Hi, restaurant chains keep asking us for a robot that carries dishes from kitchen to table in a closed, see-through cabin, away from coughs and sleeves. Staff load it and pick a table on a touch screen; it drives there and opens by itself. The chains run the robots and pay for repairs, so their technicians must change batteries and wheels on site with hand tools, the battery with the robot standing. Expect 1,000 a year at a middle price.

It carries 40 kg: 20 at the bottom and 10 on each of two levels above, with room for 300 mm plates and items 220 mm tall. Keep it within 550 wide, 600 long and 1,450 mm high, under 70 kg empty, and able to turn round in a 750 mm aisle. Opened up, it may reach 200 mm past its front. It drives at 1.2 m/s, loaded also up 5 degree ramps and over bevelled 10 mm door strips, and stops within a metre on wet tile. A shift is 9 hours. Indoors only, but with mopping and kitchen heat; a litre of spilt soup must stay inside. People will push the top of its front with 120 N while the base is blocked, and lean on an open door with 100 N. Hinge gaps should follow ISO 13854, so 25 mm for fingers. A stop button must halt wheels and doors even if the computers hang.

Sites already have infrared ceiling markers and floor docks. A dock has two 5 mm sprung pins, 66 mm apart, working 12 to 20 mm above the floor at 5 A; allow 10 mm of parking error. We have our own machining, sheet metal, painting and assembly, and regular suppliers for castings, mouldings, extrusions, rubber, glass and plastic sheet, printed parts, springs, gears and electronics.

# The design

**1. What the loads ask**

I plan for 58 kg empty, so 98 kg loaded, or 961 N. A 5 degree ramp takes 84 N, and rolling drag at 2% another 19 N. That is 103 N at the floor.

The push on the head loads the frame, and can tip the robot. The lean on a door is a load on its stops, since no small gearmotor should resist it.

**2. Drive wheels in the middle, castors at the corners**

The 750 mm aisle settles this. With the driven axle at mid-length, the bumper's corners sweep a circle of 676 mm. An axle 150 mm further back would sweep about 920 mm.

Each drive wheel is a bought 165 mm hub motor, rated 5 N m with a 10 N m peak. The ramp needs 103 / 2 x 0.0825 = 4.2 N m from each. There is no belt or gearbox to maintain.

Four 50 mm castors carry the rest: (961 - 306) / 4 = 164 N each on average, against a rating of 40 kg.

**3. Trailing arms keep the tyres loaded**

Rigidly mounted wheels would lose grip whenever the castors bridge a dip. A vertical slide is the obvious cure, but the tyre stands 67 mm outboard of its support. Even with 100 mm of guide, about what the base's height allows, and a friction of 0.2, the slide would lose 2 x 0.2 x 67 / 100 = 0.27 of the wheel load. An arm on a 12 mm pin loses about 0.06.

So each wheel trails on a milled 6061 arm, 116 mm long, which turns on a 12 mm pin in polymer bushes. It moves 5 degrees, or 10 mm, each way between rubber stops.

- The spring has 4 mm wire and about 27 N/mm. Compressed by 9 mm, it gives 243 N half way along the arm, so 121 N at the wheel. With the wheel's and arm's own weight, both tyres together carry about 306 N.
- The pivot is 52 mm high, 0.45 of the arm's length. Driving therefore presses the tyres down, and the ramp needs a friction of 103 / (306 + 0.45 x 103) = 0.29.

**4. Two steel decks on columns**

A 6 mm steel bottom plate carries castors, arms and battery, and keeps mass low. Four hexagon columns rise from it, through a 3 mm deck that holds the springs' upper ends and the electrics, to the cabin floor. The cabin's load thus bypasses the plastic covers.

**5. A cabin that is its own frame**

Four extruded aluminium posts stand between a 6 mm floor plate and a 4 mm roof plate. The 120 N push gives each post 30 N, and 30 x 0.776 / 2 = 11.6 N m at each end. Two M6 screws 37.5 mm apart take that with about 340 N at most, tipping load included. A closed moulded cabin would hide the food.

The fixed panes are 4 mm acrylic, 4.4 kg in all; glass would put about 9 kg up high. They can grow 3.9 mm with heat and damp, and have 5.2 mm of headroom, filled by a sponge strip. The shelves are 8 mm acrylic, floating on corner brackets, with 6 mm holes for M3 screws.

A loose polypropylene tray, 36 mm deep, covers most of the floor. On a 5 degree ramp a litre of soup lies in it as a wedge, (2 x 1,000,000 x 0.087 / 318)^0.5 = 23 mm deep at the end. A hard stop amounts to 8 degrees and makes that 30 mm. The wall stands 32 mm above the mat; a 15 mm tray would leave only 11 mm. Sealant closes the gap between floor plate and sill.

**6. Two door leaves, slow and weak**

One leaf across the opening would swing about 303 mm past the bumper. Two leaves of 170 mm reach 132 mm. They are polycarbonate, because they are the panes that people knock.

Each turns 100 degrees in 2.5 s. A worm gearmotor of 1 N m drives it through 18 and 27 teeth, for 1.5 N m at most. The door itself needs about 0.1 N m on a 5 degree ramp, so the drive is limited to 1.5 / 0.17 = 8.8 N at the edge. A tolerance ring in the gear slips at 2 N m, so a hand can't break the worm gear.

An open door leans on steel sleeves at floor and roof, 21 mm from its pivot. 100 N at the edge gives 17 / 0.021 = 810 N: about 405 N on each from a push at mid-height, and up to 810 N on the upper one from a push at the top. The meeting strip joins both rails, so that the foot turns with the top.

**7. Seeing, stopping and power**

- A laser scanner looks out through the slot between base and cabin. Two depth cameras in the base look ahead and outwards, one more looks down at the floor from the head, and a label camera reads the ceiling. A switch strip lies in the rubber bumper.
- The 7-inch screen leans back 45 degrees on the roof, with the stop button behind it.
- The button's two contacts are hard-wired to the driver's stop inputs, and one also drops the door relay. After 3.0 s two independent timers cut the drive relays and short the motor phases.
- The battery holds 25.9 V x 20.8 Ah = 539 Wh. At an estimated 52 W that lasts 10.4 hours.
- Two brass plates under the tail meet the dock's pins, 15.5 mm above the floor.

**8. Covers that come off standing**

The base cover parts into a front and a rear shell, which slide off level. Six screws free the front shell with its bumper. Its three leads and the battery's own are unplugged, two more screws free the gate, and the battery slides out forwards. For a wheel, the rear cover comes off and the robot is raised; four screws open a cover below and four more release the axle.

**9. Cables**

The head's leads rise inside the rear posts and enter through keyholes, so they go in with plugs fitted. Each wheel has a phase lead and a sensor lead, with a flexing loop between arm and deck. Kerbs round the cable ways in the sill keep spills off the boards.

**How it is made, at 1,000 a year**

- Base covers, sill, head and screen pod: injection-moulded ABS, 3 mm walls with 1 degree of draft, painted.
- Plates, deck, brackets and battery tunnel: laser-cut, bent where needed; threads and fits finished in jigs.
- Posts, rails and strips: extruded, sawn, then drilled or tapped. One post die serves both hands.
- Arms and their forks: milled. Pivots, shafts and columns: turned. Gears: hobbed.
- Panes, shelves and dark panels: laser-cut acrylic. Door leaves: routed.
- Bumper: compression-moulded EPDM.
- Bought: hub motors, castors, gearmotors, battery, driver, computer, sensors, screen, switches, bushes and fasteners.

**Assembly**

1. Build arms with their hub motors, the deck, the doors, the head and both covers on the bench.
2. Fit bridges, castors, dock contacts, battery tunnel and lower columns to the bottom plate.
3. Add arms and springs, and draw the deck down with the long studs of the upper columns.
4. Add the cabin floor with posts and sill, then panes and shelves.
5. Fit the roof and slide in the tray. Tilt each door in and drop its shaft from above.
6. Add door drives and head, then battery, gate and base covers.

**Check against the brief**

- Size: 500 x 518 x 1,291 mm against 550 x 600 x 1,450. Turning: 676 mm against 750. Both meet the brief now, but moving the castors lengthens the base and may widen it, so they are to be checked again.
- Mass: 58 kg estimated against 70, without ballast and brakes; to be weighed with them.
- Payload: to be tested. The castors' rating covers their average load, but the shelves and floor still need a load test.
- Dishes: met for now, 337 mm between the open leaves, and at least 226 mm of height, even under their upper stops. The stops stand 293 mm apart, so a 300 mm plate must pass above the lower ones and below the upper ones. Between the tray's rim and the lower shelf there are 232 mm. Whether items 220 mm tall still clear the shelves' edges and the tray's higher rim is to be checked.
- Door reach: met, 132 mm against 200.
- Finger gap: missed at the rails' tails. The pivots stand 36 mm in from the posts, which keeps the open 14 mm rails 25 mm off them; at 31 mm they would come to about 20 mm. But the tails' corners pass them at 11 mm as the door shuts. There the drive can press with 1.5 / 0.024 = 63 N, and with 71 N where the tails close on the steel sleeves, so it still needs a guard over both. How that keeps fingers out from the front and from inside, and still lets the tails turn, is to be worked out.
- Head push: missed, as it tips first. Frame and door loads: to be tested. The sums above cover only the posts' screws and the door stops. A lean at an open door's top is missed too: it tips the empty robot sideways, with 110 N m against 569 x 0.169 = 96 at best. Wider-set castors and ballast must cure that.
- Speed: met, 150 W / 5 N m x 0.0825 = 2.5 m/s rated against 1.2. Ramp torque: to be tested. Ballasted to 70 kg empty, the robot needs 103 x 110 / 98 = 116 N on the ramp, so 4.8 N m from each wheel against 5 rated, and the drag in that is a guess. Grip on a wet ramp: to be tested, with springs that press harder, as it needs 0.29, or 0.32 with that ballast, and the wet stop counts on 0.3.
- Door strips: 13.8 mm of clearance under the contact screws. Loaded climbing is to be tested, as the payload rests on small castors and the tyres' grip doesn't grow with it.
- Stopping: to be tested. At a friction of 0.5 I expect 0.5 m, and on wet tile 0.7 m. To keep that down a 5 degree ramp, the controller holds the loaded robot to 0.5 m/s.
- Shift: 10.4 hours by calculation, without brakes, drop sensors and ballast. Together these may add 539 / 9 - 52 = 7.9 W on average; to be tested. Aged to 80%, the pack gives only 8.3 hours, so it must be larger or replaced sooner.
- Dock: height met, 15.5 mm within 12 to 20, and so is parking. A pin can miss by 19 - 2.9 - 2.5 = 13.6 mm sideways before it meets a screw head, against 10 mm of error. Driving on isn't shown: a pin 20 mm high would catch on the plates' square edge, which needs a sloping lead-in.
- Spill: missed in part. By the sum above the tray holds a litre on a 5 degree ramp and in a hard stop, but that leaves a wave 2 mm of wall. How much higher the rim must be is to be worked out and tested. Soup that runs off a shelf can land beside it and leave under the doors. Each shelf needs an edge that drains only into the tray, at a height to be worked out.
- Stop button: missed on a ramp, where it later creeps; else to be tested.
- Service: battery met, on eight level screws. For a wheel, hand tools do once the robot is raised; reaching its plugs under the cabin is to be tested.
- Mopping and heat: not shown. Splash guards at the wheels and the base's temperature in a hot kitchen are to be worked out.
- Ceiling markers: to be tested; their height must be asked of the buyer.
- Price: not costed; quotes for 1,000 a year are still to be gathered.

Misses stay open. Standing free and empty, it may tip at 67 to 100 N on the head, which follows from its narrow footprint. Rear castors set further back, ballast low in the base and springs that load the tyres in step with it must lift that above 120 N, to be worked out within 70 kg, 600 mm of length and the aisle. There is no mechanical brake: without power it can creep down a 5 degree ramp at 0.3 to 0.4 m/s when loaded. Each drive wheel needs a spring-applied brake that holds the robot there with its load and ballast, and has a hand release. It has no cliff sensors, so stairs must be kept off its map. It needs sensors that see a drop further ahead than its 0.7 m wet stop, and brake through the driver.

None of the changes named here and in the check is in the model below yet, and each of them holds up its release.

design.py (build123d, millimetres) builds the pieces and their assembly, and ends with product, the parts list, where each made piece names the folder of its shop programs. Its other words: bodies: what moves as one, the first standing still; joins: how the copies of a body hold; joints: a tree, each at 0 in the pose drawn; stops: copies that meet at the end of a range; couples: gears, screws, belts and cables; rolls: how it runs on the floor; springs: their two ends; cables: drawn only; order: each copy with the way it comes from, and how far; show: about six seconds of the product at work; along: threaded on before the wire is fixed; carries: the load of its use; yearly: how many are made in a year; spec: the ratings, loads, sizes and flows of such a product; drives: what moves each axis; tools: tool points with their payload. Part 1 of 4:

FILE: design.py
"""Enclosed restaurant delivery robot: a differential-drive base under a glazed cabin with two powered doors. It drives toward -Y."""
import functools
import math

from build123d import *


UP = (Align.CENTER, Align.CENTER, Align.MIN)
DOWN = (Align.CENTER, Align.CENTER, Align.MAX)
SIDES, HANDS = (-1, 1), ("left", "right")
CLEAR = {3: 3.4, 4: 4.5, 5: 5.5, 6: 6.6, 8: 9}  # clearance holes for metric screws
CSK = 2.24  # an ISO 10642 head is this many diameters across
WALL, DRAFT, ROOT_R = 3, 1, 0.8  # all moulded covers; ROOT_R rounds the roots of ribs, bosses and neck, and the other inside corners are drawn sharp
LEAN = math.tan(math.radians(DRAFT))


def four(x, y):
    return [(sx * x, sy * y) for sx in SIDES for sy in SIDES]


def about(centre, points):
    return [(centre[0] + x, centre[1] + y) for x, y in points]


# ---- Base covers
BASE_W, BASE_R, BASE_Z, BASE_TOP, BASE_CHAMFER = 460, 50, 25, 208, 8
BASE_D = 504
NECK_W, NECK_TOP = 390, 244
NECK_D, NECK_R, NECK_FRONT = 350, 22, -132
SCOOP_CORNER, SCOOP_SLOPE = (68, -222, 179), 10  # where the three facets of a camera scoop meet; slope of its floor
EYE_YAW, EYE_PITCH, CHEEK_YAW, CHEEK_PITCH = 38, 18, -9, 15  # the camera's facet and the long facet
SCOOP_END, END_YAW, END_PITCH = (166, -245, 175), -70, 34  # the facet at its outer end
EYE_AT, EYE_W, EYE_H = (-22, 10), 32, 15  # camera window, on its facet from the corner
BEZEL_X, BEZEL_Z, BEZEL_W, BEZEL_H, BEZEL_R, BEZEL_DEEP, BEZEL_WALL = 164, 62, 92, 33, 5, 17, 2
BEZEL_FLANGE, BEZEL_PROUD, BEZEL_DRAFT = 1.5, 1.2, 1.5  # the flange lies on the shell, and takes a kick
BEZEL_PLUG = (BEZEL_W - 2 * BEZEL_FLANGE, BEZEL_H - 2 * BEZEL_FLANGE, BEZEL_R - BEZEL_FLANGE)
RANGER, RANGER_RISE = (60, 18, 11), 2.5  # the dark sensor in each bezel
SHELL_SCREW_X, SHELL_SCREW_Z = 74.5, 50
SEAM_Y, SEAM_GAP, SEAM_SCREW, NECK_OPENING = -112, 0.4, 17, (358, 252)  # the shells part here, and slide off under the cabin
LAP_L, LAP_PLAY = 6, 0.2  # a tongue of the rear shell lies inside the front one, all along the seam
BUMPER_W, BUMPER_FRONT, BUMPER_END, BUMPER_R, BUMPER_H, BUMPER_EDGE = 500, -266, -100, 66, 21, 9
BUMPER_WALL, BUMPER_FLANGE, BUMPER_SCREW_Z, BUMPER_LEAD_HOLE = 3, 9, 35, 4  # its flange slides in under the bottom plate
BUMPER_Z = BASE_Z - BUMPER_WALL
BUMPER_SCREW_X, BUMPER_SCREW_Y = (-140, -30, 30, 140), -152  # from inside the front shell, so that both come off as one with the robot standing
COLLAR_D, COLLAR_L = 6, 3  # the screws clamp through these, and not the rubber
BAND_T, BAND_H, BAND_LIFT, BAND_END = 2, 15, 2, -112  # a steel band in the bumper takes the screws and backs the switch strip
BAND_IN = COLLAR_L - (BUMPER_SCREW_Z - BASE_Z - COLLAR_D / 2) * LEAN  # from the shell's rim to the band
GUARD_L, GUARD_R, GUARD_H, GUARD_Z, GUARD_SCREW_Y = 110, 20, 18, 53, 32
BACKING_WINDOW = 116
BACKING_W, BACKING_H, BACKING_T, BACKING_Y = 124, 40, 1.5, -127
SERVICE_WINDOW, SERVICE_Z = (168, 54), 122
RISER_X, RISER_Y, RISER_SLOT = 130, 45, (24, 70)  # cable ways from the base into the cabin, outboard of the boards
KERB_H, KERB_T, WEEPS, WEEP_D = 12, 2.4, [(-120, -170), (120, -170)], 6  # a kerb round each way in the sill; what gets in drains outside the neck

# ---- Chassis
PLATE_W, PLATE_D, PLATE_R, PLATE_T = 448, 496, 44, 6
PLATE_TOP = BASE_Z + PLATE_T
CASTOR_X, CASTOR_Y, CASTOR_WELL = 146, 188, 108  # 5.5 clear of the swivelling wheel
CASTOR_D, CASTOR_W, CASTOR_H, CASTOR_PLATE, CASTOR_PITCH, CASTOR_TRAIL, CASTOR_T = 50, 20, 70, 60, 48, 23, 2
BRIDGE_T, BRIDGE_W, BRIDGE_L, BRIDGE_FEET = 4, 64, 152, four(69, 20)
COLUMNS, COLUMN_AF, COLUMN_HOLE, COLUMN_THREAD, STUD_L = four(165, 113), 20, 26, 28, 25  # the studs are long enough to draw the deck down on the springs
DECK_Z, DECK_T, DECK_REAR, DECK_APRON_Z = 160, 3, 235, 90
DECK_TOP = DECK_Z + DECK_T
DECK_HALF = [(66, -246), (66, -160), (110, -146), (219, -146), (219, -78), (156, -78), (156, 78), (219, 78), (219, 122), (95, 160), (95, DECK_REAR - 2 * DECK_T)]  # its nose backs the front shell
CLIP_T, CLIP_W, CLIP_FOOT, CLIP_H, CLIP_SCREWS = 3, 28, 26, 28, [(-7, -19), (7, -19)]  # brackets for the base shells
COVER_X, COVER_SIZE, COVER_H, COVER_SCREWS, COVER_T = 132, (60, 80), 9, four(24, 34), 2.5
HATCH_Y, HATCH, HATCH_RIM, HATCH_H, HATCH_EARS, HATCH_TAB, HATCH_SCREWS = -180, (62, 62), 4, 8, (94, 40), (32, 22), [(-40, 0), (40, 0)]  # under the battery's plug
BLOCK_Y, BLOCK_SIZE, BLOCK_SCREWS = 216, (124, 40, 8), [(0, -10), (0, 10)]  # carries the dock contacts
CONTACT_X, CONTACT_SIZE, CONTACT_TAB, CONTACT_SCREWS = 33, (50, 40, 1.5), (10, 25), [(-19, 0), (19, 0)]
CONTACT_TAB_Y = -CONTACT_SIZE[1] / 2 - 1.5 * CONTACT_SIZE[2] - 1
EARTH_AT, LUG_T, LUG_L = (-60, 125), 0.8, 17

# ---- Drive wheels and suspension
WHEEL_X, WHEEL_D, TYRE_W, RIM_D, RIM_LIP, RIM_W = 194, 165, 45, 128, 134, 34
AXLE_Z = WHEEL_D / 2
AXLE_D, AXLE_AF, AXLE_END, AXLE_SHOULDER = 17, 14, -83, -51  # along the axle from the tyre's middle
MAGNET_OD, MAGNET_ID, STATOR_D, STATOR_L, STATOR_TEETH = 112, 102, 101, 22, 27
STATOR_SLOT, STATOR_MOUTH, STATOR_TOOTH_W = (34, 48), 2, 4.6  # a slot's inner and outer radius, its opening to the air gap, and the parallel tooth between two slots
BEARING_OD, BEARING_W, BEARING_AT = 35, 10, (-28, 9)  # 6003-2RS
TREAD_BLOCKS, HUB_SCREWS = 30, 6
WHEEL_NOTCH_X, WHEEL_NOTCH_W, CLAMP_HATCH = 166, 156, (109, 54)
# Each wheel trails on an arm. The pivot's height is 0.45 of the arm's length, so that driving presses the tyre down and braking presses the castors down.
ARM_X, ARM_L, HINGE_Z, HINGE_D, ARM_SWING = 127, 116, 52, 12, 5  # 5 degrees are 10 mm at the wheel
HINGE_BLOCK, HINGE_BASE, HINGE_PLAY, HINGE_SCREWS, HINGE_DOWELS, DOWEL_D = (50, 32, 35), 8, 0.2, four(11, 9.5), [(0, -11), (0, 11)], 4
DIAMOND_D, DIAMOND = 3.99, (2.8, 1.6)  # the rear pin's head is 4 g6, relieved to a rhombus of these half diagonals, which leaves two lands of 1 mm
PRESS = 0.03  # a reamed hole is this much under a pin that it grips, and over one that it locates
CARRIER_W, CARRIER_BOSS, CARRIER_R, CLAMP_GAP, CLAMP_SCREWS, CLAMP_THREAD, CAP_SIZE = 32, 11, 9, 0.5, four(8, 17), 16, (32, 50, 10)  # the cap's screws are tightened to 5 N m
CLAMP_Z = AXLE_Z - AXLE_AF / 2 + CLAMP_GAP
SEAT_AT, SEAT_Z, SEAT_FRONT, REBOUND_AT, CARRIER_KNEE = 58, 98, 40, 50, (64, 84)  # along the arm from its pivot
ARM_BUSH, DOOR_BUSH, MOUNT_BUSH, BUSH_LIP = (HINGE_D, 14, 12, 20), (8, 10, 5.5, 15), (6, 8, 4, 12), 1  # bore, outside, length, flange
ARM_BUSH_PLAY = 0.07  # pressed into its H7 seat, the polymer bush's bore is E10, 12.032 to 12.102; on the m6 pin, 12.007 to 12.018, that leaves 0.014 to 0.095
SPRING_OD, SPRING_WIRE, SPRING_COILS, SPRING_FREE = 30, 4, 5.5, 67  # 27 N/mm, 243 N as fitted and half of that at the wheel: the tyres carry half the empty robot, and shed it fast as it leans
SEAT_T, SEAT_H, SEAT_PLAY = 2, 8, 0.4
SPRING_L = DECK_Z - SEAT_Z - 2 * SEAT_T
BUFFER_D, BUFFER_L, BUFFER_STUD, REBOUND_L = 20, 30, 10, HINGE_Z - CARRIER_BOSS - PLATE_TOP

# ---- Electrics in the base
BATTERY, BATTERY_GRIP, PAD, PAD_GAP = (112, 250, 80), (48, 20, 10), (90, 44, 6), 4.2  # the pack slides in from the front, flat on the plate
BOX_T, BOX_PLAY, BOX_FOOT, BOX_LIP, BOX_BACK, BOX_SCREWS = 1.5, 0.5, 15, (100, 24), 56, four(66.5, 90)
BOX_TOP = BATTERY[2] + BOX_PLAY + BOX_T / 2
GATE, GATE_SCREWS = (BOX_LIP[0], 2 * BOX_LIP[1], 2), [(-35, 15), (35, 15)]
CLINCH_HOLE = 5.4  # self-clinching nut M4
COMPUTER_AT, COMPUTER, COMPUTER_SCREWS = (0, -75), (150, 100, 40), four(81, 35)
DRIVER_AT, DRIVER, DRIVER_SCREWS = (0, 177), (150, 90, 34), four(81, 30)
FLANGE_T = 2  # of the computer's and the driver's case
BOARD_T, BOARD_LIFT = 1.6, 8
POWER_AT, POWER_BOARD, POWER_SCREWS = (0, 45), (230, 100), [*four(110, 45), (0, -45), (0, 45)]
POWER_SOCKETS = {"battery": (-98, 28), "switch": (-48, 28), "drive": (52, 28), "charger": (78, 37), "dock": (96, 36), "fan": (108, 26), "left ranger": (-96, -42), "bumper": (-82, -42),
                 "head": (-62, -42), "computer": (-16, -42), "computer bus": (18, -42), "driver bus": (46, -42), "driver stop": (62, -42), "right ranger": (96, -42),
                 **{f"{hand} {name}": (s * 91, y) for s, hand in zip(SIDES, HANDS) for name, y in (("release", -7.5), ("motor", -19.5), ("phases", -31.5))}}
FAN_X, FAN, FAN_T, FAN_SCREWS = -55, 50, 15, four(20, 20)
SWITCH_X, SWITCH_HOLE, RELEASE_X, RELEASE_HOLE, ROCKER_DEEP, SOCKET_X, SOCKET_D = -12, (28, 22), 30, (44, 37), 19, 66, 16
GROMMET_HOLE, GROMMET_BORE, HARNESS_D = 20, 15, 7
PHASE_LEAD, SENSOR_LEAD, AXLE_BORE = (5, 3), (3, -3.5), 9  # each hub motor's two leads: diameter, and how far outboard of the cord grip's middle
GROMMETS = {"battery": (-98, 114), "switch": (-48, 114), "release": (RELEASE_X, 114), "charge": (78, 114), "left wheel": (-134, 100), "right wheel": (134, 100), "left front": (-100, -20), "right front": (100, -20)}
LIDAR_Y, LIDAR_D, LIDAR_H, TALL_SPACER, LIDAR_SCREWS = -175, 76, 41, 35, [(-28, 0), (28, 0), (0, -28)]
LIDAR_Z, LIDAR_PLUG = DECK_TOP + TALL_SPACER + BACKING_T, (0, 20)
EYE, EYE_SCREWS, EYE_GAP = (40, 18, 18), [(-9, 0), (9, 0)], 1.5  # depth camera in a scoop
EYE_BRACKET_T, EYE_BRACKET_W, EYE_BRACKET_FOOT, EYE_BRACKET_SCREWS = 1.5, 26, 26, [(-7, 20), (7, 20)]

# ---- Cabin
CABIN_W, CABIN_R, CABIN_EDGE = 460, 62, 10
CABIN_D = 494
SILL_Z, FLOOR_Z, ROOF_Z, HEAD_TOP = 245, 331, 1107, 1205
FLOOR_T, ROOF_T, INSET = 6, 4, 5  # floor and roof plates
FLOOR_SEAL_T = 1.9  # a bead of sealant fills the gap between floor plate and sill
ROOF_TOP = ROOF_Z + ROOF_T
POST_W, POST_L = 23, ROOF_Z - FLOOR_Z
POST_D, POST_WALL, POST_FACE, POST_PORTS, POST_THREAD, POST_DUCT = 55, 2.5, 4, [(13, 12), (13, 49.5)], 20, (13.5, 31)  # from the outer corner
POST_RIB = (7.5, 37.5)  # thickens the inner face for the shelf supports' screws
POST_SCREWS = [p for u, v in POST_PORTS for p in four(CABIN_W / 2 - u, CABIN_D / 2 - v)]
DUCT_X, DUCT_Y = CABIN_W / 2 - POST_DUCT[0], CABIN_D / 2 - POST_DUCT[1]
DUCTS, DUCT_HOLE, DUCT_MOUTH = [(s * DUCT_X, DUCT_Y) for s in SIDES], 16, 12  # keyholes in the plates' edges: a lead is laid in with its plugs on
PANE_T, GROOVE_W, GROOVE_DEEP, PANE_PLAY, SIDE_PANE_X, GLAZING_Y = 4, 4.8, 6, 1, 225, 228
PANE_BED, LEAF_SLOT = (GROOVE_W - PANE_T) / 2, PANE_T + 0.5  # a pane or leaf lies on one flank of its groove
PANE_HEADROOM, PANE_SEAL = 5.2, (5, 7)  # acrylic grows by 5 mm a metre with heat and damp; a sponge strip closes the gap under the roof
SIDE_PANE_HALF = CABIN_D / 2 - POST_D + GROOVE_DEEP - PANE_PLAY
MULLION, MULLION_WEB, MULLION_THREAD = (18, 10), 8, 14
REAR_PANE_SPAN = (MULLION_WEB / 2 + PANE_PLAY, CABIN_W / 2 - POST_W + GROOVE_DEEP - PANE_PLAY)
FASCIA_W, FASCIA_H, FASCIA_R, SILL_PANEL_H, SILL_PANEL_R, SILL_LIP, PANEL_T = 434, 83, 50, 78, 55, (322, 8), 3
SLOT_W, SLOT_H, SLOT_Z, SILL_NOTCH = 74, 17, 1154, (230, 5)
LAMP_X, LAMP = 80, (76, 5.5, 7)
STANDOFFS, STANDOFF_L, INSERT_D, INSERT_L, RIB_T, RIB_H = four(150, 185), 60, 5, 8, 1.8, 8  # hold the sill
HEAD_WELLS, WELL_D = [(s * 75, y) for s in SIDES for y in (-58, 185)], 9.5  # sunk screws that hold the head
SHELF_Z, SHELF_W, SHELF_D, SHELF_T, SHELF_NOTCH = (607, 862), 408, 426, 8, (156, 116, 35)
SHELF_SCREW_X, SHELF_SCREW_Y, SHELF_WASHER_D, SHELF_WASHER_T = 194, 205, 9, 0.8
SHELF_HOLE = 6  # the shelf floats: each corner grows 1.4 outward, and its screw, locked by a nylon patch, is run in only until the washer lies on it
SHELF_SCREWS = four(SHELF_SCREW_X, SHELF_SCREW_Y)
SUPPORT_T, SUPPORT_W, SUPPORT_L, SUPPORT_H, SUPPORT_DROP = 3, 16, 20, 24, 16
TRAY, TRAY_Y, TRAY_R, TRAY_DRAFT = (328, 420, 36), 11, 14, 5  # holds a litre at 8 degrees; lifted over the door stops, it comes out level between the open leaves, 337 apart
MAT, SOFT_CORNER = (310, 402, 1), 8  # non-slip, in the tray
SHELF_MAT = (372, 352, 1)  # clear and non-slip

# ---- Doors
PIVOT_X, DOOR_SWING, DOOR_GAP, DOOR_PLAY = 171, 100, 1, 3  # fully open, the rails stay 25 mm off the post, ISO 13854
LEAF_TAIL, LEAF_PLAY = 2, 1.5  # the leaf has room to grow in the top rail
FIN_T, FIN_GAP, FIN_LIFT = 1.5, 1.5, 8  # a soft clear fin in the post's groove closes the gap
RAIL_W, RAIL_H, RAIL_SLOT, STRIP, STRIP_SLOT, STRIP_THREAD = 14, 14, 5.5, (20, 8), 3.5, 10.5  # the strip is deep, so that it turns the foot of the door with its top
RAIL_REACH, RAIL_TAIL = PIVOT_X - DOOR_GAP - STRIP[1], 24
TAB_X, TAB = 120, (32, 5)  # a short black tab under each top rail
STRIP_SCREW_Z = (RAIL_H + RAIL_SLOT) / 2
SPINDLE_IN, SPINDLE_COLLAR, PIVOT_D, PIVOT_L, PIVOT_COLLAR_T = 8, 12, 7.85, 7, 1
DOOR_Z, DOOR_TOP = FLOOR_Z + BUSH_LIP + PIVOT_COLLAR_T, ROOF_Z - DOOR_PLAY
MODULE, PINION_TEETH, GEAR_TEETH, GEAR_W, BACKLASH = 1, 18, 27, 6, 0.1
PINION_HUB, PINION_L, PINION_SCREW_Z, MOTOR_SHAFT, MOTOR_FLAT, MOTOR_OUT = 14, 11.5, 8.8, 6, 5.5, 14
GEAR_Z, GEAR_HUB, GEAR_L = ROOF_TOP + 3.6, 14, 10.5
SHAFT_D, SQUARE, SQUARE_L, SQUARE_PLAY, SLIP_SEAT, SLIP_L, JOURNAL_D, JOURNAL_L = 7.95, 5.5, 10, 0.05, 7, 7, 5.95, 5
SHAFT_Z, SHAFT_TOP = DOOR_TOP - SPINDLE_IN, GEAR_Z + GEAR_L + JOURNAL_L
DOOR_STOP_D, DOOR_STOP_L, SHUT_STOP_X = 8, 10, 20  # the rails meet nylon sleeves when shut
OPEN_STOP_D, OPEN_STOP_L, OPEN_STOP_AT = 14, 14, 21  # their tails meet steel ones, bolted through the plates: 100 N on the door's edge put 405 N and 3.6 N m on each, and it holds 1,200 N and 17 N m
OPEN_STOP = Vector(OPEN_STOP_AT, (RAIL_W + OPEN_STOP_D) / 2).rotate(Axis.Z, DOOR_SWING) + (PIVOT_X, -GLAZING_Y)
DOOR_STOPS, OPEN_STOPS = ([(s * x, y) for s in SIDES] for x, y in ((SHUT_STOP_X, (RAIL_W + DOOR_STOP_D) / 2 - GLAZING_Y), (OPEN_STOP.X, OPEN_STOP.Y)))
GEAR_CENTRES = MODULE * (PINION_TEETH + GEAR_TEETH) / 2
MOTOR_Y, MOTOR_Z, GEARBOX_PILOT = GEAR_CENTRES - GLAZING_Y, GEAR_Z + MOTOR_OUT, 10
MOTOR_SCREWS = [(x, y) for x in (-9, 9) for y in (-8, 25)]
MOUNT_T, MOUNT_W, MOUNT_FRONT, MOUNT_STEP, MOUNT_END, MOUNT_SCREWS = 2, 52, -32, 39, 63, [(-19, 55), (19, 55)]
DOOR_SENSOR, SENSOR_EAR_T, SENSOR_SCREWS, MAGNET = (15, 15, 9), 2, [(-11, 0), (11, 0)], (6, 2.5)  # reads the angle of a magnet on the door shaft

# ---- Head
POD_FRONT, POD_H, POD_TILT, POD_FOOT_W, POD_TOP_W, POD_R = -234, 86, 45, 204, 194, 12
POD_FLARE = 7  # its sides blend into the head
POD_REAR, POD_RIDGE, POD_SCREWS, POD_WAY = -70, -135, [(x, y) for x in (-89, 89) for y in (-215, -85)], (110, 50, -140)
GLASS, SCREEN, SCREEN_AT, LCD, LCD_PLAY = (182, 114, 2), (154, 86), 61, (165, 100, 6), 0.6  # 7-inch 1024 x 600 display
STOP_Y, STOP_HOLE, LABEL_Y, LABEL_D, LABEL_SCREW_X, LABEL_DROP, SPEAKER_Y, SPEAKER_D = -35, 22.3, 55, 30, 26, 10, 140, 57
HEAD_CAMERA, HEAD_CAMERA_SCREWS, HEAD_CAMERA_W = (90, 18, 32), [(-22.5, 0), (22.5, 0)], 60
HEAD_LENS, HEAD_CAMERA_PITCH = (0, -238, 1160), -30  # it looks down through its slot, and sees the floor from 0.85 m ahead
HEAD_AT, HEAD_BOARD, HEAD_SCREWS = (-90, 90), (130, 84), four(60, 37)
HEAD_SOCKETS = {"harness": (-34, 34), "stop": (30, 34), "left motor": (-46, -35), "left sensor": (-31, -35), "left lamp": (-17, -35), "display": (0, -35),
                "right lamp": (17, -35), "right sensor": (31, -35), "right motor": (46, -35)}
MOTOR_PLUG_PITCH = 2  # JST PH, so that no 12 V lead fits a door motor's socket


# ======== Shared outlines and places
def bent(points, t, r):
    """Section of a strip t thick, folded along this centre line with the inside radius r."""
    ways = [(Vector(b) - Vector(a)).normalized() for a, b in zip(points, points[1:])]
    normals = [Vector(-w.Y, w.X) for w in ways]
    mitres = [normals[0], *[(a + b) / (1 + a.dot(b)) for a, b in zip(normals, normals[1:])], normals[-1]]
    right, left = ([Vector(p) + m * s * t / 2 for p, m in zip(points, mitres)] for s in SIDES)
    face = Face(Wire.make_polygon(right + left[::-1]))
    for k, (a, b) in enumerate(zip(ways, ways[1:]), 1):
        inner, outer = (left, right) if a.cross(b).Z > 0 else (right, left)
        for corner, radius in ((inner[k], r), (outer[k], r + t)):
            face = face.fillet_2d(radius, [face.vertices().sort_by_distance(corner)[0]])
    return face


def drill(points, d):
    """Round holes in the open sketch."""
    with Locations(*points):
        Circle(d / 2, mode=Mode.SUBTRACT)


def ring(inside, outside, z0, z1):
    with BuildPart() as part:
        with BuildSketch(Plane.XY.offset(z0)):
            Circle(outside / 2)
            Circle(inside / 2, mode=Mode.SUBTRACT)
        extrude(amount=z1 - z0)
    return part.part


def turned(points):
    """A solid of revolution about Z from its (radius, z) corners."""
    with BuildPart() as part:
        with BuildSketch(Plane.XZ):
            Polygon(*points, align=None)
        revolve(axis=Axis.Z)
    return part.part


def facing(origin, z_dir, x_dir=None):
    return Plane(origin=origin, x_dir=x_dir, z_dir=z_dir).location


def facet(side, yaw, pitch, corner=SCOOP_CORNER):
    """A facet of a camera scoop; its normal looks out of the shell, and its x runs level."""
    a, b = math.radians(yaw * side), math.radians(pitch)
    return Plane((side * corner[0], *corner[1:]), (math.cos(a), math.sin(a), 0), (math.sin(a) * math.cos(b), -math.cos(a) * math.cos(b), math.sin(b)))


def eye_window(side):
    return facet(side, EYE_YAW, EYE_PITCH).location * Pos(side * EYE_AT[0], EYE_AT[1])


def eye_back(side):
    return eye_window(side) * Pos(0, 0, -WALL - EYE_GAP - EYE[2])


EYE_RISE = (eye_back(1).position.Z - DECK_TOP) / math.cos(math.radians(EYE_PITCH))  # along the bracket's leg
HEAD_CAMERA_BACK = facet(1, 0, HEAD_CAMERA_PITCH, HEAD_LENS).location * Pos(0, 0, -HEAD_CAMERA[2])
HEAD_CAMERA_RISE = (HEAD_CAMERA_BACK.position.Z - ROOF_TOP) / math.cos(math.radians(HEAD_CAMERA_PITCH))
HEAD_CAMERA_FOOT = Pos((HEAD_CAMERA_BACK * Pos(0, -HEAD_CAMERA_RISE)).position)


def eye_foot(side):
    return Pos((eye_back(side) * Pos(0, -EYE_RISE)).position) * Rot(0, 0, side * EYE_YAW)


def wall_at(half, z):
    """How far out the base shell's drafted wall stands at this height."""
    return half - (z - BASE_Z) * LEAN


def spots(place, points):
    return [tuple((place * Pos(*p)).position)[:2] for p in points]


END_CLIPS = [Rot(0, 0, turn) * Pos(s * SHELL_SCREW_X, wall_at(BASE_D / 2 - WALL, PLATE_TOP), PLATE_TOP) for turn in (0, 180) for s in SIDES]
LOWER_CLIPS, UPPER_CLIPS = ([Pos(s * wall_at(BASE_W / 2 - WALL, z), y, z) * Rot(0, 0, -90 * s) for y in ys for s in SIDES]
                            for z, ys in ((PLATE_TOP, (SEAM_Y + SEAM_SCREW, SEAM_Y - SEAM_SCREW)), (DECK_TOP, (SEAM_Y + SEAM_SCREW, SEAM_Y - SEAM_SCREW, -SEAM_Y - SEAM_SCREW))))
PLATE_CLIPS = END_CLIPS + LOWER_CLIPS
CLIPS = PLATE_CLIPS + UPPER_CLIPS
CLIP_HOLE = Rot(DRAFT, 0, 0) * facing((0, 0, SHELL_SCREW_Z - PLATE_TOP), (0, 1, 0))
CASTORS = four(CASTOR_X, CASTOR_Y)
HINGES, REBOUNDS, SEATS, BUFFERS = ([(s * ARM_X, y - ARM_L) for s in SIDES] for y in (0, REBOUND_AT, SEAT_AT, ARM_L))
SCREEN_PLANE = Plane((0, POD_FRONT, 0), (1, 0, 0), (0, -math.cos(math.radians(POD_TILT)), math.sin(math.radians(POD_TILT))))


# ======== Chassis
def make_bottom_plate():
    """Holes at a thread's own size are tapped."""
    with BuildPart() as plate:
        with BuildSketch() as outline:
            RectangleRounded(PLATE_W, PLATE_D, PLATE_R)
            for s in SIDES:
                with Locations((s * (WHEEL_NOTCH_X + 50), 0)):
                    RectangleRounded(100, WHEEL_NOTCH_W, 12, mode=Mode.SUBTRACT)
                with Locations((s * (CLAMP_HATCH[0] + 50), 0)):  # reaches the axle clamp from below
                    RectangleRounded(100, CLAMP_HATCH[1], 6, mode=Mode.SUBTRACT)
                drill(about((s * COVER_X, 0), COVER_SCREWS), 4)
            drill(CASTORS, CASTOR_WELL)
            with Locations((0, HATCH_Y)):
                RectangleRounded(HATCH[0] + 1, HATCH[1] + 1, 6, mode=Mode.SUBTRACT)
            with Locations((0, BLOCK_Y + CONTACT_TAB_Y)):
                SlotOverall(2 * CONTACT_X + 30, 12, mode=Mode.SUBTRACT)
            drill(COLUMNS, CLEAR[8])
            drill([p for h in HINGES for p in about(h, HINGE_SCREWS)], CLEAR[5])
            drill([p for h in HINGES for p in about(h, HINGE_DOWELS)], DOWEL_D + PRESS)
            drill(REBOUNDS, 6)
            drill(about((0, BLOCK_Y), BLOCK_SCREWS), CLEAR[4])
            drill([p for c in CASTORS for p in about(c, BRIDGE_FEET)], 5)
            drill([*about((0, HATCH_Y), HATCH_SCREWS), *BOX_SCREWS, EARTH_AT, *[p for c in PLATE_CLIPS for p in spots(c, CLIP_SCREWS)]], 4)
        extrude(amount=PLATE_T)
    return plate.part


def make_castor_bridge():
    t, leg, top = BRIDGE_T, (CASTOR_WELL + BRIDGE_T) / 2, CASTOR_H - PLATE_TOP + BRIDGE_T / 2
    with BuildPart() as bridge:
        with BuildSketch(Plane.XZ):
            add(bent([(-BRIDGE_L / 2, t / 2), (-leg, t / 2), (-leg, top), (leg, top), (leg, t / 2), (BRIDGE_L / 2, t / 2)], t, t))
        extrude(amount=BRIDGE_W / 2, both=True)
        fillet(bridge.edges().filter_by(Axis.Z).filter_by(lambda e: abs(e.center().X) > BRIDGE_L / 2 - 1), 5)
        with Locations(*BRIDGE_FEET):
            Hole(CLEAR[5] / 2)
        with Locations(*four(CASTOR_PITCH / 2, CASTOR_PITCH / 2)):
            Hole(CLEAR[5] / 2)
    return bridge.part


def make_shell_bracket():
    t = CLIP_T
    with BuildPart() as bracket:
        with BuildSketch(Plane.YZ):
            add(bent([(-CLIP_FOOT, t / 2), (-t / 2 - LEAN * t / 2, t / 2), (-t / 2 - LEAN * CLIP_H, CLIP_H)], t, t))
        extrude(amount=CLIP_W / 2, both=True)
        with Locations(*CLIP_SCREWS):
            Hole(CLEAR[4] / 2)
        with Locations(CLIP_HOLE):
            Hole(3 / 2)
    return bracket.part


def tapped_end(d, depth):
    """A blind tapped hole down from z = 0: the thread, the tap drill beyond it, and the drill's point."""
    core = {3: 2.5, 4: 3.3, 6: 5, 8: 6.8}[d] / 2
    return turned([(0, 0), (d / 2, 0), (d / 2, -depth), (core, -depth), (core, -depth - d / 2), (0, -depth - d / 2 - 0.6 * core)])


def make_lower_column():
    length = DECK_Z - PLATE_TOP
    with BuildPart() as column:
        with BuildSketch():
            RegularPolygon(COLUMN_AF / 2, 6, major_radius=False)
        extrude(amount=length)
        with Locations(Pos(0, 0, length), Rot(180, 0, 0)):
            add(tapped_end(8, COLUMN_THREAD), mode=Mode.SUBTRACT)
    return column.part


def make_upper_column():
    length = FLOOR_Z - FLOOR_T - DECK_TOP
    with BuildPart() as column:
        with BuildSketch():
            RegularPolygon(COLUMN_AF / 2, 6, major_radius=False)
        extrude(amount=length)
        add(turned([(0, 0), (0, -STUD_L), (3, -STUD_L), (4, 1 - STUD_L), (4, 0)]))  # M8 stud; its plain neck lies in the deck
        with Locations((0, 0, length)):
            add(tapped_end(8, COLUMN_THREAD), mode=Mode.SUBTRACT)
    return column.part


APRON = Plane((0, DECK_REAR, SERVICE_Z), (1, 0, 0), (0, 1, 0))  # the deck's rear flange, seen from behind


def make_deck():
    """Top yoke of the suspension and tray for the electrics; its rear flange is the service panel."""
    t = DECK_T
    with BuildPart() as deck:
        with BuildSketch(Plane.XY.offset(DECK_Z)) as outline:
            Polygon(*DECK_HALF, *[(-x, y) for x, y in DECK_HALF[::-1]], align=None)
            fillet(outline.vertices().filter_by(lambda v: v.Y < DECK_HALF[-1][1] - 1), 8)
            drill(COLUMNS, CLEAR[8])
            drill(SEATS + [p for c in UPPER_CLIPS for p in spots(c, CLIP_SCREWS)], 4)
            drill(BUFFERS, CLEAR[6])
            drill(GROMMETS.values(), GROMMET_HOLE)
            drill(about((0, LIDAR_Y), LIDAR_SCREWS), CLEAR[3])
            drill(about(COMPUTER_AT, COMPUTER_SCREWS) + about(DRIVER_AT, DRIVER_SCREWS), 3)
            drill(about(POWER_AT, POWER_SCREWS) + [p for s in SIDES for p in spots(eye_foot(s), EYE_BRACKET_SCREWS)], 3)
        extrude(amount=t)
        with BuildSketch(Plane.YZ):
            add(bent([(DECK_REAR - 4 * t, DECK_Z + t / 2), (DECK_REAR - t / 2, DECK_Z + t / 2), (DECK_REAR - t / 2, DECK_APRON_Z)], t, t))
        extrude(amount=DECK_HALF[-1][0], both=True)
        with BuildSketch(APRON):
            for x, hole in ((SWITCH_X, SWITCH_HOLE), (RELEASE_X, RELEASE_HOLE)):
                with Locations((x, 0)):
                    Rectangle(*hole)
            with Locations((SOCKET_X, 0)):
                Circle(SOCKET_D / 2 + 0.2)
            with Locations(*about((FAN_X, 0), FAN_SCREWS)):
                Circle(3 / 2)
            for k in range(-2, 3):  # fan grille
                with Locations((FAN_X + 8.5 * k, 0)):
                    SlotOverall(44 - 5 * k * k, 5, rotation=90)
        extrude(amount=-t, mode=Mode.SUBTRACT)
    return deck.part


BOX_MOUTH = facing((0, -BATTERY[1] / 2, BOX_TOP), (0, -1, 0), (1, 0, 0))


def make_battery_box():
    """A tunnel that stays on the plate: its back holds the pad, and the lip over its mouth the gate."""
    t, top = BOX_T, BOX_TOP
    x, front, back = BATTERY[0] / 2 + BOX_PLAY + t / 2, t / 2 - BATTERY[1] / 2, BATTERY[1] / 2 + PAD_GAP + t / 2
    with BuildPart() as box:
        with BuildSketch(Plane.XZ.offset(-front - 1.5 * t - 1)):
            add(bent([(-x - BOX_FOOT, t / 2), (-x, t / 2), (-x, top), (x, top), (x, t / 2), (x + BOX_FOOT, t / 2)], t, t))
        extrude(amount=front - back + 3 * t + 2)
        with BuildSketch(Plane.YZ):
            add(bent([(front, top + BOX_LIP[1]), (front, top), (back, top), (back, top - BOX_BACK)], t, t))
        extrude(amount=BOX_LIP[0] / 2, both=True)
        with Locations(*BOX_SCREWS):
            Hole(CLEAR[4] / 2)
        with Locations(*[BOX_MOUTH * Pos(*p) for p in GATE_SCREWS]):
            Hole(CLINCH_HOLE / 2, 2 * t)
    return box.part


def make_battery_gate():
    with BuildPart() as gate:
        with BuildSketch():
            RectangleRounded(*GATE[:2], 4)
            drill(GATE_SCREWS, CLEAR[4])
        extrude(amount=GATE[2])
    return gate.part


def make_battery_pad():
    with BuildPart() as pad:
        with BuildSketch():
            RectangleRounded(*PAD[:2], SOFT_CORNER)
        extrude(amount=PAD[2])
    return pad.part


def make_contact_block():
    with BuildPart() as block:
        with BuildSketch():
            RectangleRounded(*BLOCK_SIZE[:2], 4)
            drill(BLOCK_SCREWS, 4)
            drill([p for s in SIDES for p in about((s * CONTACT_X, 0), CONTACT_SCREWS)], 3)
        extrude(amount=BLOCK_SIZE[2])
    return block.part


def make_dock_contact():
    w, d, t = CONTACT_SIZE
    with BuildPart() as contact:
        with BuildSketch():
            RectangleRounded(w, d, 3)
            drill(CONTACT_SCREWS, CLEAR[3])
        extrude(amount=t)
        with BuildSketch(Plane.YZ):  # solder tab
            add(bent([(0, t / 2), (CONTACT_TAB_Y, t / 2), (CONTACT_TAB_Y, CONTACT_TAB[1])], t, t))
        extrude(amount=CONTACT_TAB[0] / 2, both=True)
    return contact.part


def camera_bracket(pitch, rise, width, screws):
    t, a = EYE_BRACKET_T, math.radians(pitch)
    leg = Rot(-pitch, 0, 0) * facing((0, 0, rise), (0, -1, 0), (1, 0, 0))
    knee = t / 2 * (math.tan(a) + 1 / math.cos(a))
    with BuildPart() as bracket:
        with BuildSketch(Plane.YZ):
            add(bent([(EYE_BRACKET_FOOT, t / 2), (knee, t / 2), (knee + (rise + 5) * math.sin(a), t / 2 + (rise + 5) * math.cos(a))], t, t))
        extrude(amount=width / 2, both=True)
        with Locations(*EYE_BRACKET_SCREWS):
            Hole(CLEAR[3] / 2, 2 * t)
        with Locations(*[leg * Pos(*p) for p in screws]):
            Hole(CLEAR[3] / 2, 2 * t)
    return bracket.part


def make_camera_bracket():
    return camera_bracket(EYE_PITCH, EYE_RISE, EYE_BRACKET_W, EYE_SCREWS)


def make_head_camera_bracket():
    return camera_bracket(HEAD_CAMERA_PITCH, HEAD_CAMERA_RISE, HEAD_CAMERA_W, HEAD_CAMERA_SCREWS)


# ======== Suspension
HINGE_GAP = CARRIER_W + 2 * BUSH_LIP + HINGE_PLAY


def make_pivot_block():
    """A fork that holds the arm's pin at both ends; a round dowel and a diamond pin square it to the plate."""
    with BuildPart() as block:
        Box(*HINGE_BLOCK, align=UP)
        with Locations((0, 0, HINGE_BASE)):
            Box(HINGE_GAP, *HINGE_BLOCK[1:], align=UP, mode=Mode.SUBTRACT)
        with Locations(*[facing((s * HINGE_BLOCK[0] / 2, 0, HINGE_Z - PLATE_TOP), (s, 0, 0)) for s in SIDES]):
            CounterSinkHole((HINGE_D - PRESS) / 2, HINGE_D / 2 + 0.5, HINGE_BLOCK[0] / 2, counter_sink_angle=90)
        with Locations(*HINGE_SCREWS):
            Hole(5 / 2)
        with Locations(*HINGE_DOWELS):
            Hole((DOWEL_D - PRESS) / 2)
    return block.part


def carrier_outline():
    """The arm from the side, its pivot at the origin. Its underside lies flat on the rebound stop at full droop, and its top on the buffer at full bump."""
    a, r = math.radians(ARM_SWING), CARRIER_BOSS
    clamp, seat, front, rear = CLAMP_Z - HINGE_Z, SEAT_Z - HINGE_Z, ARM_L - CAP_SIZE[1] / 2, ARM_L + CAP_SIZE[1] / 2
    under = lambda y: (y, (y * math.sin(a) - r) / math.cos(a))
    top = lambda y: (y, (DECK_Z - BUFFER_L - HINGE_Z - y * math.sin(a)) / math.cos(a))
    b = math.atan2(seat, SEAT_FRONT) + math.acos(r / math.hypot(seat, SEAT_FRONT))
    corners = [(r * math.sin(a), -r * math.cos(a)), under(CARRIER_KNEE[0]), (CARRIER_KNEE[1], clamp), (rear, clamp), top(rear), top(front), (front, seat), (SEAT_FRONT, seat), (r * math.cos(b), r * math.sin(b))]
    with BuildSketch() as outline:
        with BuildLine():
            Polyline(*corners)
            ThreePointArc(corners[-1], (-r, 0), corners[0])
        make_face()
        fillet([outline.vertices().sort_by_distance(corners[k])[0] for k in (1, 2, 6, 7)], CARRIER_R)
    return outline.sketch


def make_wheel_carrier():
    clamp = CLAMP_Z - HINGE_Z
    with BuildPart() as carrier:
        with BuildSketch(Plane.YZ):
            add(carrier_outline())
            drill([(0, 0)], ARM_BUSH[1])
        extrude(amount=CARRIER_W / 2, both=True)
        chamfer(carrier.edges().filter_by(GeomType.CIRCLE).filter_by(lambda e: e.is_closed), BUSH_LIP)
        with Locations((0, ARM_L, clamp)):  # shallower than the axle, so that the cap squeezes it
            Box(2 * CARRIER_W, AXLE_D + 0.1, AXLE_AF - CLAMP_GAP, align=UP, mode=Mode.SUBTRACT)
        with Locations(*[Pos(x, ARM_L + y, clamp) * Rot(180, 0, 0) for x, y in CLAMP_SCREWS]):
            add(tapped_end(6, CLAMP_THREAD), mode=Mode.SUBTRACT)
        with Locations((0, SEAT_AT, SEAT_Z - HINGE_Z)):
            add(tapped_end(4, SEAT_H), mode=Mode.SUBTRACT)
    return carrier.part


def make_axle_cap():
    with BuildPart() as cap:
        with BuildSketch():
            RectangleRounded(*CAP_SIZE[:2], 5)
            drill(CLAMP_SCREWS, CLEAR[6])
        extrude(amount=CAP_SIZE[2])
    return cap.part


def make_suspension_spring():
    return ring(SPRING_OD - 2 * SPRING_WIRE, SPRING_OD, 0, SPRING_L)


def make_spring_seat():
    """A flange with a hollow spigot that centres the spring; its screw sits inside."""
    r, lean = SPRING_OD / 2 - SPRING_WIRE - SEAT_PLAY / 2, SEAT_H * math.tan(math.radians(2 * DRAFT))
    top, inside = SEAT_T + SEAT_H, r - SEAT_T
    with BuildPart() as seat:
        add(turned([(CLEAR[4] / 2, 0), (SPRING_OD / 2, 0), (SPRING_OD / 2, SEAT_T), (r, SEAT_T), (r - lean, top), (inside + lean, top), (inside, SEAT_T), (CLEAR[4] / 2, SEAT_T)]))
        fillet(seat.edges().group_by(Axis.Z)[-1], 0.5)
    return seat.part


def cover_body(inset=0):
    with BuildPart() as body:
        with BuildSketch():
            RectangleRounded(COVER_SIZE[0] - 4 - 2 * inset, CLAMP_HATCH[1] + 4 - 2 * inset, 6 - inset)
        extrude(amount=COVER_H - inset, taper=3)
        fillet(body.edges().group_by(Axis.Z)[-1], 3.5 - inset)
    return body.part


def make_carrier_cover():
    with BuildPart() as cover:
        with BuildSketch():
            RectangleRounded(*COVER_SIZE, 5)
            drill(COVER_SCREWS, CLEAR[4])
        extrude(amount=COVER_T)
        add(cover_body())
        add(cover_body(COVER_T), mode=Mode.SUBTRACT)
    return cover.part


def hatch_body(inset=0):
    with BuildPart() as body:
        with BuildSketch():
            RectangleRounded(HATCH[0] - 2 * inset, HATCH[1] - 2 * inset, 6 - inset)
        extrude(amount=HATCH_H - inset, taper=3)
        fillet(body.edges().group_by(Axis.Z)[-1], 3.5 - inset)
    return body.part


def make_hatch_cover():
    """A shallow cup that lies within the plate's thickness, on a flange with two ears and a tab."""
    with BuildPart() as cover:
        with BuildSketch() as flange:
            Rectangle(HATCH[0] + 2 * HATCH_RIM, HATCH[1] + 2 * HATCH_RIM)
            Rectangle(*HATCH_EARS)
            Rectangle(HATCH_TAB[0], HATCH[1] / 2 + HATCH_RIM + HATCH_TAB[1], align=(Align.CENTER, Align.MIN))
            fillet(flange.vertices(), 4)
            drill(HATCH_SCREWS, CLEAR[4])
        extrude(amount=COVER_T)
        add(hatch_body())
        add(hatch_body(COVER_T), mode=Mode.SUBTRACT)
    return cover.part


# ======== Base covers, in the robot's own coordinates
@functools.cache
def base_block(inset=0):
    """The base shell as a solid without its scoops, or with an inset the room inside it."""
    with BuildPart() as body:
        with BuildSketch(Plane.XY.offset(BASE_Z)):
            RectangleRounded(BASE_W - 2 * inset, BASE_D - 2 * inset, BASE_R - inset)
        extrude(amount=BASE_TOP - BASE_Z - inset, taper=DRAFT)
        chamfer(body.edges().group_by(Axis.Z)[-1], BASE_CHAMFER - 0.6 * inset)
        with BuildSketch(Plane.XY.offset(BASE_TOP - inset)):
            with Locations((0, NECK_FRONT + NECK_D / 2)):
                RectangleRounded(NECK_W - 2 * inset, NECK_D - 2 * inset, NECK_R - inset)
        extrude(amount=NECK_TOP - BASE_TOP, taper=DRAFT)
        fillet(body.edges().group_by(Axis.Z)[-1], 4.5 - inset)
        fillet(body.faces().filter_by(Plane.XY).sort_by(Axis.Z)[-2].inner_wires()[0].edges(), ROOT_R + inset)
    return body.part


@functools.cache
def base_body(inset=0):
    with BuildPart() as body:
        add(base_block(inset))
        for side in SIDES:
            with BuildPart(mode=Mode.SUBTRACT):
                with Locations((side * BASE_W / 4, -BASE_D / 2, BASE_TOP)):
                    Box(BASE_W / 2 - 2, 120, 100)
                for slant in ((EYE_YAW, EYE_PITCH), (CHEEK_YAW, CHEEK_PITCH), (0, 90 - SCOOP_SLOPE), (END_YAW, END_PITCH, SCOOP_END)):
                    split(bisect_by=facet(side, *slant).offset(-inset))
        if inset:
            scoops = body.faces().filter_by(GeomType.PLANE).filter_by(lambda f: f.center().Y < -BASE_D / 2 + 45 and abs(f.normal_at().X) + abs(f.normal_at().Y * f.normal_at().Z) > 0.1 and 160 < f.center().Z < BASE_TOP - 9)
            rims = [e for f in scoops for e in f.edges() if sum(e in g.edges() for g in scoops) == 1]
            fillet(rims, ROOT_R)
    return body.part


def base_windows(end):
    """What a side core forms in the front (-1) or rear (1) wall, drawn from inside the shell outward."""
    with BuildPart() as windows:
        with BuildSketch(Plane.XZ.offset(-end * 200)):
            with Locations(*[(s * SHELL_SCREW_X, SHELL_SCREW_Z) for s in SIDES]):
                Circle(CLEAR[3] / 2)
            if end > 0:
                with Locations((0, SERVICE_Z)):
                    RectangleRounded(*SERVICE_WINDOW, 6)
            else:
                with Locations((0, BASE_Z)):  # the bumper's lead lies in this notch
                    SlotCenterToCenter(2 * (BUMPER_SCREW_Z - BASE_Z), BUMPER_LEAD_HOLE + 1, rotation=90)
                with Locations(*[(x, BUMPER_SCREW_Z) for x in BUMPER_SCREW_X]):
                    Circle(CLEAR[3] / 2)
                with Locations(*[(s * BEZEL_X, BEZEL_Z) for s in SIDES]):
                    RectangleRounded(BEZEL_PLUG[0] + 0.1, BEZEL_PLUG[1] + 0.1, BEZEL_PLUG[2] + 0.05)
                for s in SIDES:
                    corners = [(eye_window(s) * Pos(i * EYE_W / 2, j * EYE_H / 2)).position for i, j in ((-1, -1), (1, -1), (1, 1), (-1, 1))]
                    Polygon(*[(p.X, p.Z) for p in corners], align=None)
        extrude(amount=-end * 80)
    return windows.part


def cable_risers(grow=0):
    """Ways for columns and harness, through the sill."""
    with BuildSketch() as ways:
        with Locations(*COLUMNS):
            Circle(COLUMN_HOLE / 2 + grow)
        with Locations(*[(s * RISER_X, RISER_Y) for s in SIDES]):
            SlotOverall(RISER_SLOT[1] + 2 * grow, RISER_SLOT[0] + 2 * grow, rotation=90)
    return ways.sketch


GUARDS = [facing((s * wall_at(BASE_W / 2, GUARD_Z), 0, GUARD_Z), (s, 0, LEAN), (0, 1, 0)) for s in SIDES]
GUARD_SCREWS = [g * Pos(s * GUARD_SCREW_Y, 0) for g in GUARDS for s in SIDES]
SHELL_SCREWS = [c * CLIP_HOLE * Pos(0, 0, WALL) for c in CLIPS]
BUMPER_HOLES = [facing((x, -BASE_D / 2, BUMPER_SCREW_Z), (0, -1, 0)) for x in BUMPER_SCREW_X] + [facing((s * BASE_W / 2, BUMPER_SCREW_Y, BUMPER_SCREW_Z), (s, 0, 0)) for s in SIDES]  # over the shell's rim, looking out
BUMPER_LEAD = facing((0, -BASE_D / 2, BUMPER_SCREW_Z), (0, -1, 0))
SIDE_SCREWS = SHELL_SCREWS[len(END_CLIPS):] + BUMPER_HOLES[len(BUMPER_SCREW_X):]
SEAM = Plane((0, SEAM_Y, BASE_Z), (1, 0, 0), (0, 1, -LEAN))  # its normal looks to the rear

@functools.cache
def base_shells(drilled):
    """Both shells before they are parted."""
    with BuildPart() as shell:
        add(base_body())
        add(base_body(WALL), mode=Mode.SUBTRACT)
        for end in SIDES:
            add(base_windows(end), mode=Mode.SUBTRACT)
        with BuildSketch(Plane.XY.offset(BASE_TOP - WALL)):  # open behind the lidar, so that the front shell passes it
            with Locations((0, NECK_FRONT)):
                SlotCenterToCenter(2 * (NECK_FRONT - LIDAR_Y), LIDAR_D + 4, rotation=90)
            with Locations((0, NECK_FRONT + 8)):
                RectangleRounded(BACKING_WINDOW, 20, 2)
        extrude(amount=NECK_TOP - BASE_TOP + WALL, taper=DRAFT, mode=Mode.SUBTRACT)
        with BuildSketch(Plane.XY.offset(NECK_TOP - WALL)):
            RectangleRounded(*NECK_OPENING, 8)
        extrude(amount=WALL, mode=Mode.SUBTRACT)
        if drilled:
            for d, places in ((4, GUARD_SCREWS), (3, SIDE_SCREWS)):
                with Locations(*places):
                    Hole(CLEAR[d] / 2, 2 * WALL)
    return shell.part


def lap(inset, reach):
    """The inner part of the wall, from this far before the seam to the rear."""
    with BuildPart() as part:
        add(base_block(inset))
        split(bisect_by=SEAM.offset(-reach))
    return part.part


def make_front_shell(drilled=True):
    with BuildPart() as shell:
        add(base_shells(drilled))
        split(bisect_by=SEAM.offset(-SEAM_GAP), keep=Keep.BOTTOM)
        add(lap((WALL - LAP_PLAY) / 2, LAP_L + SEAM_GAP), mode=Mode.SUBTRACT)
    return shell.part


def rear_body():
    with BuildPart() as body:
        add(base_block())
        split(bisect_by=SEAM)
        add(lap((WALL + LAP_PLAY) / 2, LAP_L))
    return body.part


def make_rear_shell(drilled=True):
    with BuildPart() as shell:
        add(base_shells(drilled))
        add(rear_body(), mode=Mode.INTERSECT)
    return shell.part


def shell_corner(grow):
    """The shell's front corner as a bezel sees it: z runs into the shell, and x outward along it."""
    with BuildPart() as corner:
        with BuildSketch(Plane.XZ):
            with Locations((-BEZEL_X, BASE_D / 2 + BEZEL_PROUD)):
                RectangleRounded(BASE_W + 2 * grow, BASE_D + 2 * grow, BASE_R + grow)
        extrude(amount=BEZEL_H, both=True)
    return corner.part


def bezel_body():
    """A plug that narrows into the shell, behind a flange that sweeps back with the shell's corner."""
    with BuildPart() as body:
        with BuildSketch():
            RectangleRounded(BEZEL_W, BEZEL_H, BEZEL_R)
        extrude(amount=BEZEL_DEEP, taper=DRAFT)
        add(shell_corner(0), mode=Mode.SUBTRACT)
        with BuildSketch():
            RectangleRounded(*BEZEL_PLUG)
        extrude(amount=BEZEL_DEEP, taper=BEZEL_DRAFT)
    return body.part


def make_lamp_bezel():
    with BuildPart() as bezel:
        add(bezel_body())
        with BuildSketch():
            RectangleRounded(BEZEL_PLUG[0] - 2 * BEZEL_WALL, BEZEL_PLUG[1] - 2 * BEZEL_WALL, BEZEL_PLUG[2] - BEZEL_WALL)
        extrude(amount=BEZEL_DEEP - BEZEL_WALL, taper=BEZEL_DRAFT, mode=Mode.SUBTRACT)
        fillet(bezel.edges().group_by(Axis.Z)[-2], ROOT_R)
        add(shell_corner(BEZEL_PROUD), mode=Mode.INTERSECT)
        Hole(3)  # for the sensor's lead
    return bezel.part


def base_plan(grow):
    return RectangleRounded(BASE_W + 2 * grow, BASE_D + 2 * grow, BASE_R + grow, mode=Mode.PRIVATE)


def bumper_body(inset=0):
    with BuildPart() as body:
        with BuildSketch() as plan:
            with Locations((0, (BUMPER_FRONT + BUMPER_END) / 2)):
                Rectangle(BUMPER_W - 2 * inset, BUMPER_END - BUMPER_FRONT - 2 * inset)
            fillet(plan.vertices().group_by(Axis.Y)[0], BUMPER_R - inset)
            fillet(plan.vertices().group_by(Axis.Y)[-1], 18 - inset)
        extrude(amount=BUMPER_H - inset)
        fillet(body.edges().group_by(Axis.Z)[-1], BUMPER_EDGE - inset)
        with BuildSketch(Plane.XY.offset(0 if inset else BUMPER_WALL)):
            add(base_plan(inset))
        extrude(amount=BUMPER_H, mode=Mode.SUBTRACT)
        with BuildSketch():
            add(base_plan(-BUMPER_FLANGE))
        extrude(amount=BUMPER_H, mode=Mode.SUBTRACT)
    return body.part


def make_bumper():
    """A hollow rubber rail, open below for its band and switch strip."""
    with BuildPart() as bumper:
        add(bumper_body())
        add(bumper_body(BUMPER_WALL), mode=Mode.SUBTRACT)
        for d, places in ((COLLAR_D, BUMPER_HOLES), (BUMPER_LEAD_HOLE, [BUMPER_LEAD])):
            with Locations(*[Pos(0, 0, -BUMPER_Z) * p for p in places]):
                Cylinder(d / 2, BUMPER_WALL, align=UP, mode=Mode.SUBTRACT)
    return bumper.part


def make_bumper_band():
    x, y = BASE_W / 2 + BAND_IN + BAND_T / 2, -BASE_D / 2 - BAND_IN - BAND_T / 2
    with BuildPart() as band:
        with BuildSketch(Plane.XY.offset(BUMPER_Z + BAND_LIFT)):
            add(bent([(-x, BAND_END), (-x, y), (x, y), (x, BAND_END)], BAND_T, BASE_R + BAND_IN))
        extrude(amount=BAND_H)
        for d, places in ((3, BUMPER_HOLES), (BUMPER_LEAD_HOLE, [BUMPER_LEAD])):
            with Locations(*places):
                Cylinder(d / 2, BAND_IN + 2 * BAND_T, align=UP, mode=Mode.SUBTRACT)
    return band.part


def guard_body(inset=0):
    with BuildPart() as body:
        with BuildSketch(Plane.XY.offset(GUARD_H - GUARD_R)):
            SlotOverall(GUARD_L - 2 * inset, 2 * (GUARD_R - inset))
            split(bisect_by=Plane.XZ)
        revolve(axis=Axis((0, 0, GUARD_H - GUARD_R), (1, 0, 0)))
        split(bisect_by=Plane.XY)
    return body.part


def screw_bosses(points, z, height, d, pilot, depth):
    """Drafted bosses that hang from a wall down to z, with their cored holes."""
    with BuildPart() as bosses:
        with Locations(*[(x, y, z) for x, y in points]):
            Cone(d / 2, d / 2 + height * LEAN, height, align=UP)
            Cone(pilot / 2 + 0.6 * depth * LEAN / 2, pilot / 2 - 0.6 * depth * LEAN / 2, depth, align=UP, mode=Mode.SUBTRACT)
    return bosses.part


def make_side_guard():
    with BuildPart() as guard:
        add(guard_body())
        add(guard_body(WALL), mode=Mode.SUBTRACT)
        add(screw_bosses([(s * GUARD_SCREW_Y, 0) for s in SIDES], 0, GUARD_H - WALL / 2, 7, 2.8, GUARD_H - WALL + 0.4))
    return guard.part


def make_scanner_backing():
    """Lies under the lidar, whose axis is the origin, and closes the neck behind it."""
    t, back = BACKING_T, BACKING_Y - LIDAR_Y
    with BuildPart() as backing:
        with BuildSketch():
            Circle(LIDAR_D / 2 - 3)
            Rectangle(LIDAR_D - 6, back - 8, align=(Align.CENTER, Align.MIN))
            drill(LIDAR_SCREWS, CLEAR[3])
            drill([LIDAR_PLUG], 14)
        extrude(amount=t)
        with BuildSketch(Plane.YZ):
            add(bent([(back - 12, t / 2), (back, t / 2), (back, BACKING_H)], t, t))
        extrude(amount=BACKING_W / 2, both=True)
    return backing.part


# ======== Cabin
@functools.cache
def hood_body(height, inset=0):
    """Head or sill as a solid, its rim on z = 0; with an inset, the room inside it."""
    with BuildPart() as body:
        with BuildSketch():
            Rectangle(CABIN_W - 2 * inset, CABIN_D - 2 * inset)
        extrude(amount=height - inset, taper=DRAFT)
        fillet(body.edges().filter_by(Axis.Y).group_by(Axis.Z)[-1], CABIN_R - inset)
        fillet([e for e in body.edges() if abs(e.center().Y) > CABIN_D / 4 and e.center().Z > 1], CABIN_EDGE - inset)
    return body.part


def hood(height):
    """The hollow moulding with its ribs."""
    x, y = STANDOFFS[-1]
    with BuildPart() as shell:
        add(hood_body(height))
        add(hood_body(height, WALL), mode=Mode.SUBTRACT)
        for size, places in (((RIB_T, 2 * y), [(-x, 0), (x, 0)]), ((2 * x, RIB_T), [(0, y)])):
            with BuildSketch(Plane.XY.offset(height - WALL)):
                with Locations(*places):
                    Rectangle(*size)
            extrude(amount=-RIB_H, taper=DRAFT)
    return shell.part


def roots(shell, height):
    """Where ribs and bosses meet a hood's wall."""
    x, y = STANDOFFS[-1]
    return shell.edges().filter_by(lambda e: abs(e.center().X) < x + 10 and abs(e.center().Y) < y + 10 and all(abs(v.Z - height + WALL) < 0.01 for v in e.vertices()))


def make_sill_shell():
    height, foot = FLOOR_Z - SILL_Z, FLOOR_T + STANDOFF_L
    with BuildPart() as sill:
        add(hood(height))
        with Locations(*[(x, y, foot) for x, y in STANDOFFS]):
            Cone(INSERT_D, INSERT_D + (height - foot) * LEAN, height - WALL - foot, align=UP)
            Cylinder(INSERT_D / 2, INSERT_L, align=UP, mode=Mode.SUBTRACT)
            Cone(INSERT_D / 2, INSERT_D / 2 - 0.3, height - WALL - foot - 1, align=UP, mode=Mode.SUBTRACT)
        fillet(roots(sill, height), ROOT_R)
        with BuildPart():
            with BuildSketch(Plane.XY.offset(height)):
                add(cable_risers(KERB_T))
            extrude(amount=-WALL - KERB_H, taper=DRAFT)
            add(hood_body(height, WALL / 2), mode=Mode.INTERSECT)
        with BuildSketch(Plane.XY.offset(height - WALL - KERB_H)):
            add(cable_risers())
        extrude(amount=WALL + KERB_H, taper=DRAFT, mode=Mode.SUBTRACT)
        with Locations(*[(x, y, height) for x, y in WEEPS]):
            Hole(WEEP_D / 2, WALL)
    return sill.part


def head_window():
    """What the side core forms: the camera's slot."""
    with BuildPart() as window:
        with BuildSketch(Plane.XZ.offset(CABIN_D / 2 - 10)):
            with Locations((0, SLOT_Z - ROOF_Z)):
                RectangleRounded(SLOT_W, SLOT_H, 4)
        extrude(amount=40)
    return window.part


def head_wells(wall=0):
    """The wells that the head's screws sit in, or with a wall, the bosses round them."""
    floor, top = ROOF_T + STANDOFF_L + WALL * (not wall), HEAD_TOP - ROOF_Z - WALL * bool(wall)
    with BuildPart() as wells:
        with Locations(*[(x, y, floor) for x, y in HEAD_WELLS]):
            Cone(WELL_D / 2 + wall, WELL_D / 2 + wall + (top - floor) * LEAN, top - floor, align=UP)
    return wells.part
